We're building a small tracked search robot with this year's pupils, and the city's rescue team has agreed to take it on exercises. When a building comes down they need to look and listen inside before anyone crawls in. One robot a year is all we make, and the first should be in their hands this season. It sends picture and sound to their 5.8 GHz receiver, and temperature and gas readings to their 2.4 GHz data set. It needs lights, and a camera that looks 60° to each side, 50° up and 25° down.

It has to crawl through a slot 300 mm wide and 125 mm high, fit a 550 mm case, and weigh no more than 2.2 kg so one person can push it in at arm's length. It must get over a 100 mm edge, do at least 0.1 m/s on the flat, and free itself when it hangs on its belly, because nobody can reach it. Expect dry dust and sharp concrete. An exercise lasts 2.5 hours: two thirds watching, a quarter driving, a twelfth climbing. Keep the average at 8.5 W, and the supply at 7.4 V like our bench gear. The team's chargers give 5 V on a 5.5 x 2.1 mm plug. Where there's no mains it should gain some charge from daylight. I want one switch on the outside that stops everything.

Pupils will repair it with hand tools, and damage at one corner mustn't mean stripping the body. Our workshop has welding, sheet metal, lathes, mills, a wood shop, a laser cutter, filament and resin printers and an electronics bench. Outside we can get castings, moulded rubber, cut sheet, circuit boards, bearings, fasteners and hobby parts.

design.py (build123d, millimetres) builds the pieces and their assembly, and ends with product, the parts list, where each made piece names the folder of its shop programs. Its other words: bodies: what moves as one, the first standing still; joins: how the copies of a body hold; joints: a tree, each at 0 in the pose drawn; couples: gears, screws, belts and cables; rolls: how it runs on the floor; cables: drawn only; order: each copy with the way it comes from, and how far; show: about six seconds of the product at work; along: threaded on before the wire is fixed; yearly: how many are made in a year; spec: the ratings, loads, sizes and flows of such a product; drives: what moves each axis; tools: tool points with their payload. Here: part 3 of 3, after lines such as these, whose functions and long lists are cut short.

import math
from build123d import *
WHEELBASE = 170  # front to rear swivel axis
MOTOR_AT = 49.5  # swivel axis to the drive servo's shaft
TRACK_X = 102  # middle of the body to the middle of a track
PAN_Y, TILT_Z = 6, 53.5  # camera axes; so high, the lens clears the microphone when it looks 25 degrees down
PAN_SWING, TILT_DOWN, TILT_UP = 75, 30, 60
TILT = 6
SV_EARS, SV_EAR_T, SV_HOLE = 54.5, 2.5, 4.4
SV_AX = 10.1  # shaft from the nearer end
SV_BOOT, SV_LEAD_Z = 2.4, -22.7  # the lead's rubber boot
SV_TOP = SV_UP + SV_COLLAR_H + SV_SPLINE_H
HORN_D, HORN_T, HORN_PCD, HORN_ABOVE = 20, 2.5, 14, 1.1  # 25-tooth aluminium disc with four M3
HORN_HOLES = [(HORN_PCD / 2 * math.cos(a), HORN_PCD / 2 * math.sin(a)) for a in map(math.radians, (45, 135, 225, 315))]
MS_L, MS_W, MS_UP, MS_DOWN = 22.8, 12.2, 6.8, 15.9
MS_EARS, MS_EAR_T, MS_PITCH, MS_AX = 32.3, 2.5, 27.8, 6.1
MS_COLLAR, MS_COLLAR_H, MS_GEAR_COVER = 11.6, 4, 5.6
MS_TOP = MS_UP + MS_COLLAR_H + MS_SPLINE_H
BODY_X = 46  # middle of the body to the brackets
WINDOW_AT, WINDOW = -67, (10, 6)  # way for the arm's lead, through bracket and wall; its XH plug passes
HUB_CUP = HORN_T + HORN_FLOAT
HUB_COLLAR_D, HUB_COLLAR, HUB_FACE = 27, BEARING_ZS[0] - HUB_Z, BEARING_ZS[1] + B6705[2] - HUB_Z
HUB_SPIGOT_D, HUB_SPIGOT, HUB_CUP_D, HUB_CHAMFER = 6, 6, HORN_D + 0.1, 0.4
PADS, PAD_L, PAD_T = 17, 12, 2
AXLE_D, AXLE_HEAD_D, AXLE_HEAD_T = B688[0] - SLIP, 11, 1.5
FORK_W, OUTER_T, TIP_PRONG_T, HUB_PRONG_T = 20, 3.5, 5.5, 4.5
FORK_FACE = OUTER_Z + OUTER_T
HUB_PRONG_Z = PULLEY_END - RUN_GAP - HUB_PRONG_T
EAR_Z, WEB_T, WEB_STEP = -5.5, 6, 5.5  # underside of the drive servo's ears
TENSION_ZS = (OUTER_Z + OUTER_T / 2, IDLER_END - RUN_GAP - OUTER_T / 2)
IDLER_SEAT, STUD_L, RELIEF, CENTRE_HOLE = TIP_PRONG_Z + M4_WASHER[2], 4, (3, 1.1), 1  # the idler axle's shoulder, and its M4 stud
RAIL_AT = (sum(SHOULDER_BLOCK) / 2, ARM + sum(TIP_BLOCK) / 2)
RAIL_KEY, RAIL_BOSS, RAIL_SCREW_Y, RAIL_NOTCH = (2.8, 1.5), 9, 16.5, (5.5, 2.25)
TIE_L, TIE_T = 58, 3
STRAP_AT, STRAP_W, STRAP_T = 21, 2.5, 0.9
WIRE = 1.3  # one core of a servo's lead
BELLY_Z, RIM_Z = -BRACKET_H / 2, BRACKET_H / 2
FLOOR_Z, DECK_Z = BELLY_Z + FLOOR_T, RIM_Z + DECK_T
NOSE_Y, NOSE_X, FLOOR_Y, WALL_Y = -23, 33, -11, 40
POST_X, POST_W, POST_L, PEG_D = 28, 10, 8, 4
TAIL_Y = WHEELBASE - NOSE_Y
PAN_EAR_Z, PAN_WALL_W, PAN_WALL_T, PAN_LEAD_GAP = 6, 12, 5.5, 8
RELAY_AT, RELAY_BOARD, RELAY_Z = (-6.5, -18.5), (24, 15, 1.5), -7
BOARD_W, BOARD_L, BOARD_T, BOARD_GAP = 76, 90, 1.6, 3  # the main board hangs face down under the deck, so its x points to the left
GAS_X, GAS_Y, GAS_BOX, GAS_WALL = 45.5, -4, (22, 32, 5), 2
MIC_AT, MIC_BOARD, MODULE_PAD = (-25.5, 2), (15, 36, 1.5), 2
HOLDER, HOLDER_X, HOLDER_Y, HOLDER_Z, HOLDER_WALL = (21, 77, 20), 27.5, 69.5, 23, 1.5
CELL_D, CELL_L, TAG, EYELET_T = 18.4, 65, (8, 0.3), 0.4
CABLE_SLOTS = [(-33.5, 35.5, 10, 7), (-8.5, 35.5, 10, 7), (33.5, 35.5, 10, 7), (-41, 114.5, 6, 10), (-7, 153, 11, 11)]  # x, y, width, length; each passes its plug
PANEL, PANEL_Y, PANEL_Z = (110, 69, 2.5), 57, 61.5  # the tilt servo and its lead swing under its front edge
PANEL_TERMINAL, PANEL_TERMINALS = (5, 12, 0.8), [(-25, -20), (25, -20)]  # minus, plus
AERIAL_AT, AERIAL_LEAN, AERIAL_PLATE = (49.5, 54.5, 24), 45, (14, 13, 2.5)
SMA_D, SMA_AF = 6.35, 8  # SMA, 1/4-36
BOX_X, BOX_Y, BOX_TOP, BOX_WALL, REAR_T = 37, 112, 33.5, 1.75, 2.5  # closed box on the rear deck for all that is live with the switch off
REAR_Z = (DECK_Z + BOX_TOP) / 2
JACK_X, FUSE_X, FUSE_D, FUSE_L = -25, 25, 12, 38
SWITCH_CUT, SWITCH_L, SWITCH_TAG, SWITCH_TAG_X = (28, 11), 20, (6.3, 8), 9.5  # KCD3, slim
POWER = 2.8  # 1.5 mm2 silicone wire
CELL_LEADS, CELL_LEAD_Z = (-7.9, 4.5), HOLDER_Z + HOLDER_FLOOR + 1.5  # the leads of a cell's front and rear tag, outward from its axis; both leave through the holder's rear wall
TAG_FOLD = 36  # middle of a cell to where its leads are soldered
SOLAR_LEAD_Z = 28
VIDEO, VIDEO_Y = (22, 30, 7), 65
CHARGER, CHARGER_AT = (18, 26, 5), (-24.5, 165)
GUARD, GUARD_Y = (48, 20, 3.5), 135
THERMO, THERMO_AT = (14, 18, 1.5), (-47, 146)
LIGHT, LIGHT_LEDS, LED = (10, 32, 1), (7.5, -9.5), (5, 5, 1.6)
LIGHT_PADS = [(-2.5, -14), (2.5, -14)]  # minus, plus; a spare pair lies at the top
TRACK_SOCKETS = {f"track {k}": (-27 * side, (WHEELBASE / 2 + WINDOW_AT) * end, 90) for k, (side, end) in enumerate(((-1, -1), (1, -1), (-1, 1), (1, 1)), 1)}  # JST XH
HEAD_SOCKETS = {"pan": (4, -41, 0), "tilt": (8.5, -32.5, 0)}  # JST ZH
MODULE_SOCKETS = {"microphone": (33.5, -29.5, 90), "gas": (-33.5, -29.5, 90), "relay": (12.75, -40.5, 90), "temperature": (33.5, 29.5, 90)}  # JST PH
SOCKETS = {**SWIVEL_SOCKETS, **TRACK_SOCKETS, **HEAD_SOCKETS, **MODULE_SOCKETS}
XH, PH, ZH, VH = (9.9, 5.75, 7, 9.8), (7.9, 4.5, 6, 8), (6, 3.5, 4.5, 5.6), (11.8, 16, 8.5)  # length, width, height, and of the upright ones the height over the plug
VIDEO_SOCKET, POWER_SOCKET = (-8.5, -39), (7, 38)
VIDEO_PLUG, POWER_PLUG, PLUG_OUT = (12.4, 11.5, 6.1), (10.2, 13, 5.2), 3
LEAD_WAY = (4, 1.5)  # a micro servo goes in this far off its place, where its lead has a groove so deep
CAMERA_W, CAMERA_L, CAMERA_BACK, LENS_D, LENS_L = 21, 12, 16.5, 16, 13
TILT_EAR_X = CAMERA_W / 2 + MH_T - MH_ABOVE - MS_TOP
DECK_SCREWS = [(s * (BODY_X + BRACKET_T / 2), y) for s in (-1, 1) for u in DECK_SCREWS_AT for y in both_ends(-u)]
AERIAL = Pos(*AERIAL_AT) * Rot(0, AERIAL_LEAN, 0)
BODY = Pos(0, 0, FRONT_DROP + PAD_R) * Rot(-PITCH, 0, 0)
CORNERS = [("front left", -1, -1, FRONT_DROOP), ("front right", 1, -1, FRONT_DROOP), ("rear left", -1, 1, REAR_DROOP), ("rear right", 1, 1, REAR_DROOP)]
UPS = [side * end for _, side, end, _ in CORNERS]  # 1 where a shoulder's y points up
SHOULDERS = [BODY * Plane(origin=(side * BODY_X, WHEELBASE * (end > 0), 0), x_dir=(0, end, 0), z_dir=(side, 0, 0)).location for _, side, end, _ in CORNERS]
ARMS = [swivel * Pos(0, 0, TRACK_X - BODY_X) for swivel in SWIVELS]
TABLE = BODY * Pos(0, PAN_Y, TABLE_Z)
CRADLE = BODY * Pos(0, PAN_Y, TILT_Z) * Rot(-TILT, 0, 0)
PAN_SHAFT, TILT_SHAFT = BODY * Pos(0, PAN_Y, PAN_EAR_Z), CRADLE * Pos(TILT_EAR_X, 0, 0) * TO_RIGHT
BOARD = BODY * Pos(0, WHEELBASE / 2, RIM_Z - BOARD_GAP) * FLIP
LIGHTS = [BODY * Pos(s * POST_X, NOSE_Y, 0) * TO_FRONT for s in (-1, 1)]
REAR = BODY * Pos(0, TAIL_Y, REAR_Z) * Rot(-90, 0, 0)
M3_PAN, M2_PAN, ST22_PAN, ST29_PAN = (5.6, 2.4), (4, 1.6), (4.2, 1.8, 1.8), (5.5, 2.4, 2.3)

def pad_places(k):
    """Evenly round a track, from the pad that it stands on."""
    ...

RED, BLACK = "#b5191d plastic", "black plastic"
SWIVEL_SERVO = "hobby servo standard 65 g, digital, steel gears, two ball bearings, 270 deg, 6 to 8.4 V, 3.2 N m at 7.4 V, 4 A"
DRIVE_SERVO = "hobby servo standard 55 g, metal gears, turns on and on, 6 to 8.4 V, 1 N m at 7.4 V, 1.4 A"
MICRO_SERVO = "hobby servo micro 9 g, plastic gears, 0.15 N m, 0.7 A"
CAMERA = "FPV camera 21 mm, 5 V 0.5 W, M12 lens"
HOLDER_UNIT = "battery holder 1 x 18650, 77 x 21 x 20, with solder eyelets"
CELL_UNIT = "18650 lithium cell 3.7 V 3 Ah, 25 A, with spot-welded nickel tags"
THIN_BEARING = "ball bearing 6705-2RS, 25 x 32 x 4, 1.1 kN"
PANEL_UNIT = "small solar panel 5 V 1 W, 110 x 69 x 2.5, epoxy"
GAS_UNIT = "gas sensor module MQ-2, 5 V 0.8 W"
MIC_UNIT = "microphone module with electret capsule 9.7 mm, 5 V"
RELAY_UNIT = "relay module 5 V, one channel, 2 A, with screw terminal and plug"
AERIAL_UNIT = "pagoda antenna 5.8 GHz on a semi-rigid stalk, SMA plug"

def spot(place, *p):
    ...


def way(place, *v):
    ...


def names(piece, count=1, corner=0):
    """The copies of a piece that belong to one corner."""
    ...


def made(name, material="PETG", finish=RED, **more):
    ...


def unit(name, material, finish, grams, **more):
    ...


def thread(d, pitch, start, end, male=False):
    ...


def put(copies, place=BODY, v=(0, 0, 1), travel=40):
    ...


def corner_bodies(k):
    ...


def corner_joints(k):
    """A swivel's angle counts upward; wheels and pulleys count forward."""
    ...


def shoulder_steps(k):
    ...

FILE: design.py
def arm_steps(k):
    name, c, a, inward = CORNERS[k][0], lambda piece, count=1: names(piece, count, k), ARMS[k], (0, 0, -1)
    rings = [list(pair) for pair in zip(c("Wheel bearing outer", 4), c("Wheel bearing inner", 4))]
    pocket = lambda copies, z: {"put": copies, "path": [way(a, 0, 0, z), way(a, 0, 30, 0)]}
    ear = lambda n: [pocket(c("Ear nut", 4)[n:n + 2], 5), put(c("Ear washer", 4)[n:n + 2], a, inward), put(c("Ear bolt", 4)[n:n + 2], a, inward)]
    wheel_steps = lambda wheel_name, first: {"group": f"{name} {wheel_name.lower()}", "steps": [{"put": c(wheel_name)}, put(rings[first], a, inward), put(rings[first + 1], a)]}
    return [{"group": f"{name} arm", "steps": [
                {"put": c("Shoulder fork")}, put(c("Drive servo") + c("Drive servo output"), a, (1, 0, 0)), *ear(0), put(c("Tip fork"), a, (1, 0, 0)), *ear(2),
                pocket(c("Tie nut", 4), -8), put(c("Tie plate"), a), put(c("Tie bolt", 4), a),
                *[put(copies, a, (0, 1 - 2 * n, 0)) for n in range(2) for copies in (c("Slide rail", 2)[n], c("Rail screw", 4)[2 * n:2 * n + 2])],
                wheel_steps("Drive wheel", 0), put(f"@{name} drive wheel", a, (-1, 0, 0), 60), put(c("Axle sleeve"), a, travel=70), put(c("Drive horn"), a, inward), put(c("Drive horn screw"), a, inward),
                # The belt goes slack over the prong and the wheel's lip, and the pulley slides into it; then the servo is pushed out and its ear bolts are tightened
                {"put": c("Drive belt"), "in_place": "wound"}, put(c("Drive pulley"), a, inward), put(c("Pulley screw", 4), a, inward),
                {"group": f"{name} idler", "steps": [
                    {"put": c("Idler axle")}, put(c("Idler spacer", 2)[0], a, inward, 60), wheel_steps("Idler wheel", 2), put(f"@{name} idler wheel", a, inward, 60),
                    put(c("Idler spacer", 2)[1], a, inward), put(c("Tension screw", 2), a, (1, 0, 0))]},
                put(f"@{name} idler", a, (1, 0, 0), 60), put(c("Axle washer"), a, inward), put(c("Axle nut"), a, inward),
                # The track goes over the flanges with the idler at the back of its slots; then the two set screws jack it out to 20 N a strand
                {"put": c("Track"), "in_place": "wound"}, *[put(copy, place, travel=20) for copy, place in zip(c("Track pad", PADS), pad_places(k))], {"put": c("Cable tie"), "in_place": "tied"}]},
            put(f"@{name} arm", a), put(c("Shoulder axle"), a, travel=70), put(c("Lead grip"), a, travel=15)]


def tracks(angle):
    return {f"{name} track": angle for name, *_ in CORNERS}


def step_over(k, driven):
    name, side, _, droop = CORNERS[k]
    return [{"move": {**tracks(driven + 150 * (2 * k + n)), f"{name} swivel": lift, "pan": 30 * side * (2 - n), "tilt": -10}, "seconds": 0.5} for n, lift in ((1, round(droop) + 75), (2, 0))]


def run(d, finish, *corners):
    """A cable along (body, point) corners, with bends of over three diameters' radius."""
    r, points = 3.25 * d, [Vector(p) for _, p in corners]
    ways = [(b - a).normalized() for a, b in zip(points, points[1:])]
    through = [(corners[0][0], points[0], ways[0])]
    for (body, _), p, a, b in zip(corners[1:], points[1:], ways, ways[1:]):
        back = r * math.tan(math.radians(a.get_angle(b)) / 2)
        through += [(body, p - a * back, a), (body, p + b * back, b)]
    through.append((corners[-1][0], points[-1], ways[-1]))
    kept = [t for t, before in zip(through, [None] + through) if not before or (t[1] - before[1]).length > 0.3]
    return {"d": d, "finish": finish, "through": [[body, [round(c, 2) for c in p], [round(c, 4) for c in v]] for body, p, v in kept]}


def on(body, place, *points):
    return [(body, spot(place, *p)) for p in points]


def fixed(*points):
    return on("body", BODY, *points)


def flat_lead(name, d, *corners):
    """Three cores side by side that lie flat in the body, and enter the named socket in the order of its pins: minus, plus, signal."""
    points, sides, pins = [Vector(p) for p in corners], [], Vector(-1, 0, 0).rotate(Axis.Z, -SOCKETS[name][2])
    for a, b in zip(points, points[1:]):
        last, side = sides[-1] if sides else Vector(1, 0, 0), Vector(b.Y - a.Y, a.X - b.X, 0)
        side = side.normalized() if side.length > 0.01 else last
        sides.append(side if side.dot(last) > -0.5 else -side)
    hand = 1 if sides[-1].dot(pins) > -0.5 else -1
    mitres = [(a + b) * hand / (1 + a.dot(b)) for a, b in zip(sides[:1] + sides, sides)] + [pins]
    return [run(d, finish, *fixed(*[tuple(p + mitre * n * d) for p, mitre in zip(points, mitres)])) for n, finish in CORES]


def into(name, size=XH):
    """The last two corners of a lead that runs under the main board and rises into an upright plug."""
    x, y, _ = SOCKETS[name]
    return (-x, WHEELBASE / 2 + y, UNDER_BOARD[size]), (-x, WHEELBASE / 2 + y, BOARD_FACE - size[3])


def mouth(socket, size, aside=0):
    """Where wires enter a lying plug of the main board."""
    x, y, *_ = socket
    return aside - x, WHEELBASE / 2 + y + math.copysign(size[1] / 2 + PLUG_OUT, y), BOARD_FACE - size[2] / 2


def swivel_lead(k):
    """Over the servo and back to the main board."""
    (_, side, end, _), name = CORNERS[k], f"swivel {k + 1}"
    x, y0 = side * (BODY_X - SV_EAR_T + SV_LEAD_Z), WHEELBASE * (end > 0)
    y, plug = y0 + end * (SV_AX + SV_BOOT), mouth(SOCKETS[name], VH)
    return flat_lead(name, WIRE, (x, y, 0), (x, y + end * 4.5, 0), (x, y + end * 4.5, LEAD_Z), (plug[0], y0 - end * 31.5, LEAD_Z), (plug[0], y0 - end * 37.5, plug[2]), plug)


def track_lead(k, n, finish):
    """One core of a drive servo's flat lead: through the rail's notch, behind the belt, through the tie, in a loop over the shoulder and through the grommet in the bracket."""
    (name, side, end, _), up, o = CORNERS[k], UPS[k], n * WIRE
    u0, z0, v, z = MOTOR_AT - SV_AX - SV_BOOT, EAR_Z - SV_LEAD_Z, FORK_W / 2 + WIRE / 2 + 0.15, HUB_PRONG_Z + HUB_PRONG_T / 2 - o
    notch, dip = RAIL_AT[0] + (RAIL_BOSS + RAIL_NOTCH[0]) / 2 + o, LOOP_DIP[end]
    arm = [(u0, o, z0), (u0 - 4.3, o, z0), (33.5 + o, 0, 7), (notch, v, 7), (notch, v, -7), (RAIL_AT[0] + o, v, -15), (RAIL_AT[0] + o, v, z), (STRAP_AT - 5, v, z), (6, LOOP_ARCH, z), (-8, LOOP_ARCH, z - 1)]
    shoulder = [(-22, LOOP_ARCH + 1, 20 + o), *[(u, dip, 20 + o) for u in LOOP_SPAN[end]], (WINDOW_AT - o, 0, 20 + o)]
    (x, y, low), (_, _, plug) = into(f"track {k + 1}")
    return run(WIRE, finish, *on(f"{name} arm", ARMS[k], *[(a, up * b, c) for a, b, c in arm]), *on("body", SHOULDERS[k], *[(a, up * b, c) for a, b, c in shoulder]),
               *fixed(*[(a, y - end * o, h) for a, h in ((side * 40, 0), (side * 35.5, low), (x, low), (x, plug))]))


def cell_lead(side, end, pad):
    """From the fold of a cell's tag to the protection board; the front tag's lead lies in the holder's corner under the cell. Plus is in front on the left, and behind on the right."""
    corner, tag = CELL_LEADS
    inside = [(tag, TAG_FOLD)] if end > 0 else [(-tag, -TAG_FOLD), (corner, -CELL_L / 2)]
    points = [(side * (HOLDER_X + x), HOLDER_Y + y, CELL_LEAD_Z) for x, y in inside]
    return run(POWER, SCARLET if side == end else DARK, *fixed(*points, (points[-1][0], BOX_Y + 6, CELL_LEAD_Z), (side * pad, GUARD_FRONT, PAD_Z + POWER / 2)))


BROWN, SCARLET, ORANGE, YELLOW, DARK = "#5a2d14 pvc", "#c8231a pvc", "#e08a14 pvc", "#d8c020 pvc", "black rubber"
CORES = ((-1, BROWN), (0, SCARLET), (1, ORANGE))  # minus, plus, signal
LEAD_Z = RIM_Z - 1.4  # leads pass over the servos just under the deck
BOARD_FACE, UNDER_BOARD = RIM_Z - BOARD_GAP - BOARD_T, {XH: -6.5, PH: -4.5, ZH: -6.5}
LOOP_ARCH, LOOP_DIP, LOOP_SPAN = 23, {-1: -8, 1: -14}, {-1: (-34, -52), 1: (-30, -64)}  # front and rear; each loop is long enough for its arm's whole swing
MODULE_LEAD_Z, SLOT_Y = DECK_Z + MODULE_PAD + 2.8, CABLE_SLOTS[0][1]
PAD_Z, TAG_END = DECK_Z + 1.2, TAIL_Y - SWITCH_L - SWITCH_TAG[1]
GUARD_FRONT, GUARD_REAR = GUARD_Y - GUARD[1] / 2 + 1.5, GUARD_Y + GUARD[1] / 2 - 1.5
CHARGER_FRONT, CHARGER_REAR = CHARGER_AT[1] - CHARGER[1] / 2 + 1.5, CHARGER_AT[1] + CHARGER[1] / 2 - 2
VIDEO_FRONT, VIDEO_IN = VIDEO_Y - VIDEO[1] / 2, mouth(VIDEO_SOCKET, VIDEO_PLUG)
MINUS_IN, PLUS_IN = (mouth(POWER_SOCKET, POWER_PLUG, x) for x in (-2.5, 2.5))
PAN_LEAD_Z, TILT_LEAD_Z = PAN_EAR_Z - 11.5, TILT_Z + MS_AX + 0.55
LIGHT_PAD = (NOSE_Y - LIGHT[2] - 0.6, LIGHT_PADS[0][1])
RELAY_PLUG = (RELAY_AT[0] + 8.5, RELAY_AT[1] - 2, RELAY_Z + RELAY_BOARD[2] + XH[3])
SLEEVE = [(-20, -27, -15.5), (-8, -29, -13), (6, -29, -13.5), (20, -27, -17.5)]
HARNESS = run(4.2, DARK, *fixed((5, VIDEO_FRONT, 19.2), (5, 42, 19.2), (24, 20, 19.2), (25, -27.5, 26), (10, -27.5, -2), (VIDEO_IN[0], 22, VIDEO_IN[2]), VIDEO_IN))

# Supply rails
#   7.4 V, 22 Wh: two 3 Ah cells of 25 A with welded tags, in series > protection board (20 A, 40 A peak) > slow 15 A fuse > main switch (30 A DC) > XT30 > copper pours of the main board.
#     The main switch is the stop: it cuts every drive. With all ten servos stalled the pack gives 23.3 A, which the fuse bears for a minute or two; nothing in that path is rated under 15 A.
#     Swivels, 4 x 4 A at stall: each through a resettable 4 A fuse and a VH socket of 10 A. Tracks, 4 x 1.4 A: each through a resettable 1.5 A fuse and an XH socket of 3 A.
#     Each servo holds its own driver and potentiometer, has no brake, and takes its pulse from the Nano.
#   5 V, 2 A: first step-down converter, from the pack > pan and tilt servos, 2 x 0.7 A at stall, each through a ZH socket of 1 A.
#   5 V, 0.7 A of 2 A: second step-down converter, from the pack > Nano, gas sensor, temperature sensor, microphone (and its sound to the transmitter),
#     relay module > both light boards, and the braided harness > video transmitter > camera. It holds 5 V down to 5.3 V in; a stall of all servos pulls the pack from 7.4 to 5.8 V.
#   3.3 V, 15 mA: regulator > 2.4 GHz radio module on the main board.
#   5 V, 0.2 A from the panel, or 1 A from the charging socket > solar charger > 8.4 V, between fuse and switch.
#   The Nano reads the pack's voltage through a divider, and reports it. Mean draw 8.5 W: two thirds of the time watching (4 W), a quarter driving (14 W), a twelfth climbing (28 W).
CABLES = [
    *[core for k in range(4) for core in swivel_lead(k)],
    *[track_lead(k, -end * n, finish) for k, (_, _, end, _) in enumerate(CORNERS) for n, finish in CORES],
    *flat_lead("pan", 1, (0, PAN_Y - MS_AX, PAN_LEAD_Z), (0, -8.5, PAN_LEAD_Z), (11, -8.5, UNDER_BOARD[ZH] - 1), (11, 30, UNDER_BOARD[ZH] - 1), (into("pan")[0][0], 38, UNDER_BOARD[ZH]), *into("pan", ZH)),
    *[run(1.1, finish, *on("turntable", BODY, (TILT_EAR_X - 11.5, PAN_Y + o, TILT_LEAD_Z), (-22 + o / 2, PAN_Y + o, TILT_LEAD_Z), (-27 + o, PAN_Y - 4 + o, 43)),
          *fixed((-23 + o, 25, 48), (-17 + o, 25, 19.5), *[(into("tilt")[0][0] + o, y, z) for y, z in ((SLOT_Y, 19.5), (SLOT_Y, UNDER_BOARD[ZH]), *[p[1:] for p in into("tilt", ZH)])]))
      for o, finish in ((-1.1, ORANGE), (0, SCARLET), (1.1, BROWN))],
    *[run(1, finish, *on("camera", CRADLE, (4, -CAMERA_BACK, o - 2), (4, 4.5 - CAMERA_BACK, o - 2), (22, 4.5 - CAMERA_BACK, o - 2), (29 + o, -4, -12)),
          *fixed((24 + o, 24, 35), (10 + o, 26.5, 46), (o - 3, 38, DECK_Z + 4), (o - 3, VIDEO_FRONT, DECK_Z + 4)))
      for o, finish in ((-1, BROWN), (0, SCARLET), (1, YELLOW))],
    HARNESS, {**HARNESS, "d": 7, "through": HARNESS["through"][4:6]},  # its braid is bunched along the deck
    run(1.4, DARK, *fixed((VIDEO[0] / 2, AERIAL_AT[1], 17.8), (AERIAL_AT[0] - AERIAL_AT[2] + 17.8, AERIAL_AT[1], 17.8), spot(AERIAL, 0, 0, -AERIAL_PLATE[2] - 4))),
    *[core for name, start in (("gas", [(GAS_X - 5, GAS_Y + 6, 18.5), (29, GAS_Y + 6, 18.5), (29, 22, 18.5)]), ("microphone", [(MIC_AT[0], y, MODULE_LEAD_Z) for y in (MIC_AT[1] + MIC_BOARD[1] / 2, 24)]))
      for core in flat_lead(name, 1, *start, *[(into(name)[0][0], SLOT_Y, z) for z in (start[0][2], UNDER_BOARD[PH])], *into(name, PH))],
    *flat_lead("temperature", 1, *[(THERMO_AT[0], y, MODULE_LEAD_Z) for y in (THERMO_AT[1] - THERMO[1] / 2, 121)], *[(-40.5, into("temperature")[0][1], z) for z in (MODULE_LEAD_Z, UNDER_BOARD[PH])], *into("temperature", PH)),
    *flat_lead("relay", 1, RELAY_PLUG, (*RELAY_PLUG[:2], 11), (-12.75, -2, 11), (-12.75, 30, UNDER_BOARD[PH]), *into("relay", PH)),

    # Lights: plus from the relay's plug to its common, from its make contact to the left board, and minus back to the plug; two cores in a sleeve go on to the right board
    run(1, SCARLET, *fixed(RELAY_PLUG, (*RELAY_PLUG[:2], 9), (-2, -31, 8), (-10.5, -31, -1.5), (-10.5, -25, -1.5))),
    run(1, YELLOW, *fixed((-15.5, -25, -1.5), (-15.5, -30, -1.5), (-19, -27, -11), (LIGHT_PADS[1][0] - POST_X, *LIGHT_PAD))),
    run(1, DARK, *fixed((LIGHT_PADS[0][0] - POST_X, *LIGHT_PAD), (-22, -28, -17), (3, -28, -9), (5, -29, 8.5), (RELAY_PLUG[0], RELAY_PLUG[1] - 2.5, 8.5), (RELAY_PLUG[0], RELAY_PLUG[1] - 2.5, RELAY_PLUG[2]))),
    *[run(1, finish, *fixed((x - POST_X, *LIGHT_PAD), *SLEEVE, (x + POST_X, *LIGHT_PAD))) for (x, _), finish in zip(LIGHT_PADS, (DARK, SCARLET))],
    run(3.5, DARK, *fixed(*SLEEVE)),
    run(0.6, DARK, *fixed(*[(-11, -28.5 + y, -13.6 + z) for y, z in ((0, 2.2), (-2.2, 2.2), (-2.2, -2.2), (2.2, -2.2), (2.2, 2.2), (0, 2.2))])),  # twist tie round that sleeve
    # Cells to the protection board; its plus through fuse and switch, and its minus, to the XT30
    *[cell_lead(side, end, pad) for side in (-1, 1) for end, pad in ((-1, 9), (1, 21))],
    run(POWER, SCARLET, *fixed((19, GUARD_REAR, PAD_Z + POWER / 2), (FUSE_X, TAIL_Y - FUSE_L - 5, REAR_Z), (FUSE_X, TAIL_Y - FUSE_L, REAR_Z))),
    run(POWER, SCARLET, *fixed((FUSE_X - FUSE_D / 2 + 1, TAG_END + 3, REAR_Z), (SWITCH_TAG_X + 0.4, TAG_END + 3, REAR_Z))),
    run(POWER, SCARLET, *fixed((-SWITCH_TAG_X, TAG_END, REAR_Z), (PLUS_IN[0], TAG_END - 9.5, REAR_Z), (PLUS_IN[0], TAG_END - 9.5, PLUS_IN[2]), PLUS_IN)),
    run(POWER, DARK, *fixed((9, GUARD_REAR, PAD_Z), (9, GUARD_REAR, 26.5), (MINUS_IN[0], 150, 26.5), (MINUS_IN[0], 150, MINUS_IN[2]), MINUS_IN)),
    # Charger: out to the fused tag of the switch and to the protection board; in from the panel and from the socket
    run(1.2, SCARLET, *fixed((-18, CHARGER_FRONT, PAD_Z), (-18, CHARGER_FRONT, 30), (SWITCH_TAG_X, CHARGER_FRONT, 30), (SWITCH_TAG_X, TAG_END, REAR_Z + 2))),
    run(1.2, DARK, *fixed((-22, CHARGER_FRONT, PAD_Z), (-22, CHARGER_FRONT, 23), (-14, GUARD_REAR, 23), (-14, GUARD_REAR, PAD_Z))),
    *[run(1.2, finish, *fixed((x, PANEL_Y + y, PANEL_Z - PANEL_TERMINAL[2]), (x, PANEL_Y + y, PANEL_Z - 6.5), (o, 95, PANEL_Z - 6.5), (o, 100, SOLAR_LEAD_Z), (o, 120, SOLAR_LEAD_Z), *[(2 * o - 29, CHARGER_FRONT, z) for z in (SOLAR_LEAD_Z, PAD_Z)]))
      for (x, y), o, finish in zip(PANEL_TERMINALS, (-0.8, 0.8), (DARK, SCARLET))],
    *[run(1.2, finish, *fixed((JACK_X + o, TAIL_Y - 13, REAR_Z), (JACK_X + o, CHARGER_REAR, REAR_Z), (JACK_X + o, CHARGER_REAR, PAD_Z))) for o, finish in ((-1, SCARLET), (1, DARK))],
]

FOUR = range(4)
SPLINE_THREAD = [thread(3, 0.5, (0, 0, SV_TOP), (0, 0, SV_TOP - 7))]
MICRO_THREAD = [thread(2, 0.4, (0, 0, MS_TOP), (0, 0, MS_TOP - 7))]
DISC_HORN = unit("servo disc horn 25T, aluminium, 20 mm, four M3 on 14", "aluminium", "aluminium", 2.3, threads=[thread(3, 0.5, (x, y, HORN_ABOVE), (x, y, HORN_ABOVE - HORN_T)) for x, y in HORN_HOLES])
STANDARD = {"ISO7045 M3x6": ("Drive horn screw",), "ISO7045 M3x5": ("Pulley screw",), "ISO7045 M3x10": ("Tie bolt",), "ISO7380 M3x12": ("Ear bolt",),
            "ISO7045 M3x16": ("Servo bolt", "Bracket bolt"), "ISO7045 M3x20": ("Housing bolt",), "ISO7045 M2x6": ("Micro horn screw", "Camera screw"), "ISO4762 M3x8": ("Hub screw",), "ISO4762 M3x6": ("Frame screw",),
            "ISO10642 M3x6": ("Belly screw",), "ISO10642 M4x60": ("Shoulder axle",), "ISO4026 M3x12": ("Tension screw",), "ISO2338 4x10": ("Hub dowel",),
            "ISO7089 M3": ("Ear washer",), "ISO10511 M3": ("Bracket nut", "Servo nut", "Tie nut", "Ear nut"), "ISO4035 M4": ("Axle nut",),
            "TAPPING 2.9x9.5": ("Cap screw",), "TAPPING 2.2x9.5": ("Housing screw", "Micro servo screw", "Board screw", "Lid screw"), "TAPPING 2.2x6.5": ("Cover screw", "Gas sensor screw", "Module screw"),
            "WOOD 3x12": ("Deck screw", "Holder screw"), "WOOD 3x16": ("Rail screw",), "INSERT M3x4": ("Insert", "Belly insert"), "BEARING 688": ("Wheel bearing outer", "Wheel bearing inner")}
BOARD_PLUGS = [*names("Swivel connector", 4), *names("Lead connector", len(TRACK_SOCKETS)), *names("Head connector", len(HEAD_SOCKETS)), *names("Module connector", len(MODULE_SOCKETS)), "Video connector-1", "Power connector-1"]
CELLS, ALUMINIUM = ("Green cell-1", "Blue cell-1"), ("aluminium 6061-T6", "aluminium")

product = {
    "name": "Tracked rescue robot",
    "yearly": 1,
    "pieces": {
        **made("Body tray"), **made("Belly plate"), **made("Deck"), **made("Power cover"), **made("Cell lid"), **made("Shoulder bracket"), **made("Bracket cap"), **made("Panel frame"), **made("Turntable"), **made("Camera cradle"),
        **{name: entry for piece in ("Bearing housing", "Shoulder fork", "Tip fork", "Tie plate", "Slide rail", "Drive wheel", "Idler wheel", "Drive pulley") for name, entry in made(piece, finish=BLACK).items()},
        **made("Shoulder hub", *ALUMINIUM, threads=[thread(4, 0.7, (0, 0, HUB_FACE + HUB_SPIGOT), (0, 0, HUB_CUP))]), **made("Axle sleeve", *ALUMINIUM), **made("Idler spacer", *ALUMINIUM),
        **made("Idler axle", *ALUMINIUM, threads=[thread(4, 0.7, (0, 0, IDLER_SEAT - RELIEF[1]), (0, 0, IDLER_SEAT - STUD_L), True), *[thread(3, 0.5, (AXLE_D / 2, 0, z), (-AXLE_D / 2, 0, z)) for z in TENSION_ZS]]),
        **made("Track pad", "rubber", "#b5191d rubber"),
        **made("Main board", "FR4", "blue plastic"), **made("Light board", "FR4", "white plastic"),
        **{piece: {"bought": size} for size, pieces in STANDARD.items() for piece in pieces},
        "Shoulder bearing outer": unit(THIN_BEARING, "bearing steel", "steel", 4.6), "Shoulder bearing inner": unit(THIN_BEARING, "bearing steel", "steel", 2.5),
        "Axle washer": unit("large washer ISO7093 M4, 12 x 1, zinc steel", "steel", "zinc steel", 0.8),
        "Board spacer": unit("round spacer M3 x 3, bore 3.2, outside 6, nylon", "pa6", "white plastic", 0.07),
        "Swivel servo": unit(SWIVEL_SERVO, "pa6, glass-filled", BLACK, 63.8),
        "Swivel servo output": unit(SWIVEL_SERVO, "steel", "steel", 1.2, threads=SPLINE_THREAD),
        "Drive servo": unit(DRIVE_SERVO, "pa6, glass-filled", BLACK, 53.8),
        "Drive servo output": unit(DRIVE_SERVO, "brass", "brass", 1.2, threads=SPLINE_THREAD),
        "Swivel horn": DISC_HORN, "Drive horn": DISC_HORN,
        **{f"{axis} servo": unit(MICRO_SERVO, "polycarbonate", "#1546c8 plastic", 8.3) for axis in ("Pan", "Tilt")},
        **{f"{axis} servo output": unit(MICRO_SERVO, "pom", "white plastic", 0.3, threads=MICRO_THREAD) for axis in ("Pan", "Tilt")},
        "Micro horn": unit("micro servo horn 21T, single arm", "pom", "white plastic", 0.3),
        "Drive belt": unit("timing belt round-tooth 3 mm, 5 wide, endless, 189 long, 63 teeth", "rubber", "#b5191d rubber", 2),
        "Track": unit("timing belt round-tooth 3 mm, 25 wide, endless, 408 long, 136 teeth, glass cords", "rubber", "#b5191d rubber", 22),
        "Lead grip": unit("slit foam grommet 10.6 x 6.6 x 8", "foam", "black rubber", 0.05),
        "Cable tie": unit("cable tie 2.5 x 100, nylon, 80 N", "pa6", BLACK, 0.2, flexible=True),
        "Camera": unit(CAMERA, "abs", BLACK, 11, threads=[thread(2, 0.4, (e * CAMERA_W / 2, -CAMERA_L / 2, 0), (e * (CAMERA_W / 2 - 5), -CAMERA_L / 2, 0)) for e in (-1, 1)]),
        "Camera lens": unit(CAMERA, "glass", "#10161c plastic", 0.1),
        "Swivel connector": unit("JST VH socket and plug, 3 poles, lying, 10 A", "pa6", "white plastic", 1.8),
        "Lead connector": unit("JST XH socket and plug, 3 poles, upright, 3 A", "pa6", "white plastic", 0.6),
        "Head connector": unit("JST ZH socket and plug, 3 poles, upright, 1 A", "pa6", "white plastic", 0.15),
        "Module connector": unit("JST PH socket and plug, 3 poles, upright, 2 A", "pa6", "white plastic", 0.3),
        "Video connector": unit("JST XH socket and plug, 4 poles, lying, 3 A", "pa6", "white plastic", 0.8),
        "Power connector": unit("XT30 socket and plug, lying, 15 A, 30 A peak", "pa6", "yellow plastic", 2.5),
        "Relay module": unit(RELAY_UNIT, "fibreglass and epoxy", "#1f6fb8 plastic", 8), "Relay plug": unit(RELAY_UNIT, "pa6", "white plastic", 0.6),
        "Relay lamp": unit(RELAY_UNIT, "epoxy", "#ff2a1e plastic", 0.01), "Microphone lamp": unit(MIC_UNIT, "epoxy", "#ff2a1e plastic", 0.01),
        "LED": unit("LED 5050 green, 3 V 20 mA", "epoxy", "#7dffb0 plastic", 0.1),
        "Cell holder": unit(HOLDER_UNIT, "abs", BLACK, 6.8), "Holder eyelet": unit(HOLDER_UNIT, "brass", "brass", 0.1),
        "Insulating dot": unit("self-adhesive insulating dot, fish paper, 5.8 x 0.5", "paper", "#4d7a62 plastic", 0.02),
        "Green cell": unit(CELL_UNIT, "steel, nickel plated", "#4f9a4a plastic", 46), "Blue cell": unit(CELL_UNIT, "steel, nickel plated", "#2a6fc0 plastic", 46),
        "Cell contact": unit(CELL_UNIT, "nickel", "nickel", 0.5, flexible=True),
        "Video transmitter": unit("video and sound transmitter 5.8 GHz 200 mW, 5 V 1 W", "aluminium", "#30343a paint", 9),
        "Solar charger": unit("step-up solar charger module for 2 lithium cells, 4 to 6 V in, 8.4 V 1 A out, with thermistor", "fibreglass and epoxy", "#1f4f9a plastic", 5),
        "Protection board": unit("protection and balancing board for 2 lithium cells, 20 A, 40 A peak, with thermistor", "fibreglass and epoxy", "#1d5c34 plastic", 5),
        "Gas sensor board": unit(GAS_UNIT, "fibreglass and epoxy", "#9aa7b4 plastic", 3), "Gas sensor": unit(GAS_UNIT, "stainless steel", "stainless steel", 4),
        "Microphone board": unit(MIC_UNIT, "fibreglass and epoxy", RED, 2), "Microphone": unit(MIC_UNIT, "aluminium", "aluminium", 0.8),
        "Microphone cloth": unit(MIC_UNIT, "felt", BLACK, 0.02), "Microphone trimmer": unit(MIC_UNIT, "pbt", "#1f6fb8 plastic", 0.8),
        "Temperature sensor": unit("temperature sensor module LM35, 5 V", "fibreglass and epoxy", BLACK, 2),
        "Aerial socket": unit("SMA bulkhead jack on a coaxial pigtail", "brass", "brass", 3, threads=[thread(SMA_D, 0.706, (0, 0, 0), (0, 0, 6.5), True)]),
        "Aerial nut": unit("SMA panel nut 1/4-36", "brass", "brass", 0.3, threads=[thread(SMA_D, 0.706, (0, 0, 0), (0, 0, 1.6))]),
        "Aerial stalk": unit(AERIAL_UNIT, "tinned copper", "nickel", 6, threads=[thread(SMA_D, 0.706, (0, 0, 2), (0, 0, 6.5))]), "Aerial discs": unit(AERIAL_UNIT, "fibreglass and epoxy", BLACK, 2),
        "Main switch": unit("on-off switch KCD3, snap-in, 30 A at 12 V DC", "pa6", BLACK, 8),
        "Charging socket": {"bought": "JACK 5.5x2.1", "finish": BLACK},
        "Socket nut": unit("panel nut M8 x 1", "steel", "nickel", 0.6, threads=[thread(8, 1, (0, 0, 0), (0, 0, 2))]),
        "Fuse holder": unit("panel fuse holder 6.3 x 32, 20 A, with a slow 15 A fuse", "bakelite", BLACK, 9, threads=[thread(FUSE_D, 1, (0, 0, 0), (0, 0, -10), True)]),
        "Fuse nut": unit("panel nut M12 x 1", "pa6", BLACK, 0.3, threads=[thread(FUSE_D, 1, (0, 0, 0), (0, 0, 2.5))]),
        "Solar panel": unit(PANEL_UNIT, "fibreglass and epoxy", "white plastic", 29), "Solar cells": unit(PANEL_UNIT, "silicon", "dark blue", 4),
        "Panel terminal": unit("solder tab 5 x 12, tinned copper", "tinned copper", "dark grey paint", 0.2),
    },
    "bodies": {
        "body": ["Body tray-1"],
        **{name: copies for k in FOUR for name, copies in corner_bodies(k).items()},
        "turntable": ["Turntable-1", "Pan servo output-1", "Micro horn-1", "Micro horn screw-1", "Tilt servo-1", "Micro servo screw-3", "Micro servo screw-4"],
        "camera": ["Camera cradle-1", "Tilt servo output-1", "Micro horn-2", "Micro horn screw-2", "Camera-1", "Camera lens-1", *names("Camera screw", 2)],
    },
    "joins": [
        *[[copy, f"{seat}-{k + 1}", "press"] for k in FOUR for piece, seat in (("Shoulder bearing outer", "Bearing housing"), ("Shoulder bearing inner", "Shoulder hub"), ("Hub dowel", "Shoulder hub"))
          for copy in names(piece, 2, k)],
        *[[copy, f"Track-{k + 1}", "glue"] for k in FOUR for copy in names("Track pad", PADS, k)],
        *[[copy, f"{'Drive' if i < 2 else 'Idler'} wheel-{k + 1}", "press"] for k in FOUR for i, copy in enumerate(names("Wheel bearing outer", 4, k))],
        *[[f"Cable tie-{k}", f"Shoulder fork-{k}", "tie"] for k in range(1, 5)],
        *[[copy, "Main board-1", "solder"] for copy in BOARD_PLUGS],
        *[[led, f"Light board-{k + 1}", "solder"] for k in range(2) for led in names("LED", 2, k)],
        ["Relay lamp-1", "Relay module-1", "solder"], ["Microphone lamp-1", "Microphone board-1", "solder"],
        # Light boards and modules sit on double-sided foam tape, which is not drawn
        *[[copy, "Body tray-1", "glue"] for copy in ("Light board-1", "Light board-2", "Relay module-1")],
        *[[copy, "Deck-1", "glue"] for copy in ("Video transmitter-1", "Solar charger-1", "Protection board-1")],
        *[[copy, seat, "press"] for piece, seat in (("Insert", "Deck-1"), ("Belly insert", "Body tray-1")) for copy in names(piece, 4)],  # melted in hot
        *[[f"Lead grip-{k}", f"Shoulder bracket-{k}", "press"] for k in range(1, 5)],
        *[["Solar panel-1", copy, join] for piece, join in (("Panel frame", "glue"), ("Panel terminal", "solder")) for copy in names(piece, 2)],
        *[[copy, f"Cell holder-{k}", "snap"] for k, copy in enumerate(CELLS, 1)],
        *[[f"Cell contact-{k}", f"Holder eyelet-{k}", "solder"] for k in range(1, 5)],
        ["Solar cells-1", "Solar panel-1", "glue"], ["Camera lens-1", "Camera-1", "glue"],
        *[[f"Insulating dot-{k}", copy, "glue"] for k, copy in enumerate(names("Holder screw", 4) + names("Holder eyelet", 4)[::2], 1)],
        ["Main switch-1", "Deck-1", "snap"],
    ],
    "joints": [
        *[joint for k in FOUR for joint in corner_joints(k)],
        {"name": "pan", "type": "hinge", "on": "body", "moves": "turntable", "at": spot(TABLE, 0, 0, 0), "axis": way(BODY, 0, 0, 1), "range": [-PAN_SWING, PAN_SWING]},
        # Panned more than 12 degrees, the controller lets the camera look only 25 degrees down, clear of the microphone
        {"name": "tilt", "type": "hinge", "on": "turntable", "moves": "camera", "at": spot(TILT_SHAFT, 0, 0, MS_UP + MS_COLLAR_H), "axis": [-1, 0, 0], "range": [-TILT_DOWN - TILT, TILT_UP - TILT]},
    ],
    "couples": [couple for k, (name, *_) in enumerate(CORNERS, 1) for couple in (
        {"follows": f"{name} drive wheel", "drive": f"{name} track", "between": [f"Drive wheel-{k}", f"Drive pulley-{k}"], "belt": f"Drive belt-{k}"},
        {"follows": f"{name} idler", "drive": f"{name} drive wheel", "between": [f"Idler wheel-{k}", f"Drive wheel-{k}"], "belt": f"Track-{k}"})],
    "drives": [
        *[{"joint": f"{name} swivel", "by": [f"Swivel servo-{k}", f"Swivel servo output-{k}"], "rated": 1.07, "peak": 3.2, "speed": 400} for k, (name, *_) in enumerate(CORNERS, 1)],
        *[{"joint": f"{name} track", "by": [f"Drive servo-{k}", f"Drive servo output-{k}"], "rated": 0.33, "peak": 1, "speed": 330} for k, (name, *_) in enumerate(CORNERS, 1)],
        *[{"joint": axis.lower(), "by": [f"{axis} servo-1", f"{axis} servo output-1"], "rated": 0.05, "peak": 0.15, "speed": 500} for axis in ("Pan", "Tilt")],
    ],
    "tools": [{"on": "Camera-1", "at": spot(CRADLE, 0, -CAMERA_BACK - CAMERA_L - LENS_L, 0), "payload_kg": 0}],
    "cables": CABLES,
    "order": [
        {"put": ["Body tray-1"]}, put(names("Belly insert", 4), BODY, (0, 0, -1), 20),
        *[step for k in FOUR for step in shoulder_steps(k)],
        put(["Relay module-1", "Relay plug-1", "Relay lamp-1"]),
        {"put": ["Pan servo-1", "Pan servo output-1"], "path": [way(BODY, 1.5 * LEAD_WAY[0], 0, 0), way(BODY, 0, 0, 40)]}, put(names("Micro servo screw", 2)),
        {"group": "deck", "steps": [
            {"put": ["Deck-1"]}, put(names("Insert", 4)), put("Aerial socket-1", BODY * AERIAL, (0, 0, -1), 25), put("Aerial nut-1", BODY * AERIAL),
            {"group": "main board", "steps": [{"put": ["Main board-1"]}, put(BOARD_PLUGS, BOARD)]},
            put(names("Board spacer", 4), BOARD), put("@main board", BOARD), put(names("Board screw", 4), BOARD)]},
        put("@deck"), put(names("Deck screw", len(DECK_SCREWS))),
        put("Charging socket-1", REAR), put("Socket nut-1", REAR, (0, 0, -1), 15), put("Fuse holder-1", REAR, travel=50), {"put": ["Fuse nut-1"], "path": [way(REAR, 0, 0, -FUSE_L), way(BODY, 0, 0, 30)]},
        put("Main switch-1", REAR),
        put(["Microphone board-1", "Microphone-1", "Microphone cloth-1", "Microphone trimmer-1", "Microphone lamp-1"]), put("Temperature sensor-1"), put(names("Module screw", 2)),
        put("Micro horn-1"), put("Turntable-1"), put("Micro horn screw-1"),
        {"put": ["Tilt servo-1", "Tilt servo output-1"], "path": [way(BODY, 0, LEAD_WAY[0], 0), way(BODY, 40, 0, 0)]}, put(names("Micro servo screw", 2, 1), TILT_SHAFT), put("Micro horn-2", TILT_SHAFT),
        {"group": "camera", "steps": [{"put": ["Camera cradle-1"]}, put(["Camera-1", "Camera lens-1"], CRADLE, (0, -1, 0)), put("Camera screw-1", CRADLE, (-1, 0, 0)), put("Camera screw-2", CRADLE, (1, 0, 0))]},
        put("@camera", TILT_SHAFT), put("Micro horn screw-2", TILT_SHAFT),
        *[step for k in range(2) for step in ({"group": f"light {k + 1}", "steps": [{"put": [f"Light board-{k + 1}"]}, put(names("LED", 2, k), LIGHTS[k])]}, put(f"@light {k + 1}", LIGHTS[k]))],
        put(["Video transmitter-1", "Solar charger-1", "Protection board-1"]),
        put(["Gas sensor board-1", "Gas sensor-1"]), put(names("Gas sensor screw", 2)),
        *[step for k in range(2) for step in (
            {"group": f"holder {k + 1}", "steps": [{"put": [f"Cell holder-{k + 1}", *names("Holder eyelet", 2, k)]}, put(f"Insulating dot-{k + 5}", BODY, (0, 1, 0))]}, put(f"@holder {k + 1}"))],
        put(names("Holder screw", 4)), put(names("Insulating dot", 4)),
        *[put([copy, *names("Cell contact", 2, k)]) for k, copy in enumerate(CELLS)],
        put(names("Cell lid", 2)), put(names("Lid screw", 4)),
        put("Power cover-1"), put(names("Cover screw", 2)), put(["Aerial stalk-1", "Aerial discs-1"], BODY * AERIAL),
        {"group": "panel", "steps": [{"put": ["Solar panel-1", "Solar cells-1"]}, put(names("Panel terminal", 2), BODY, (0, 0, -1)), put("Panel frame-1", BODY, (-1, 0, 0)), put("Panel frame-2", BODY, (1, 0, 0))]},
        put("@panel", travel=60), put(names("Frame screw", 4)),
        *[step for k in FOUR for step in arm_steps(k)],
        # All leads are plugged through the open belly, into the board in its place
        put("Belly plate-1", BODY, (0, 0, -1), 30), put(names("Belly screw", 4), BODY, (0, 0, -1), 20),
    ],
    "rolls": {"along": [0, -1, 0], "wheels": [[f"{name} idler", f"Idler wheel-{k}"] for k, (name, *_) in enumerate(CORNERS, 1)], "driven_by": "front left idler"},
    "show": [
        {"light": True, "seconds": 0.3},
        {"move": {**tracks(270), "pan": -60, "tilt": 10}, "seconds": 0.9},
        {"move": {**tracks(540), "pan": 60, "tilt": 40}, "seconds": 0.9},
        *[step for k in FOUR for step in step_over(k, 540)],
    ],
    "spec": {"grams": 2000, "size": [2 * (TRACK_X + FORK_FACE + TIE_T + M3_PAN[1]), None, None], "volts": 7.4, "watts": 8.5, "run_hours": 2.5},
}
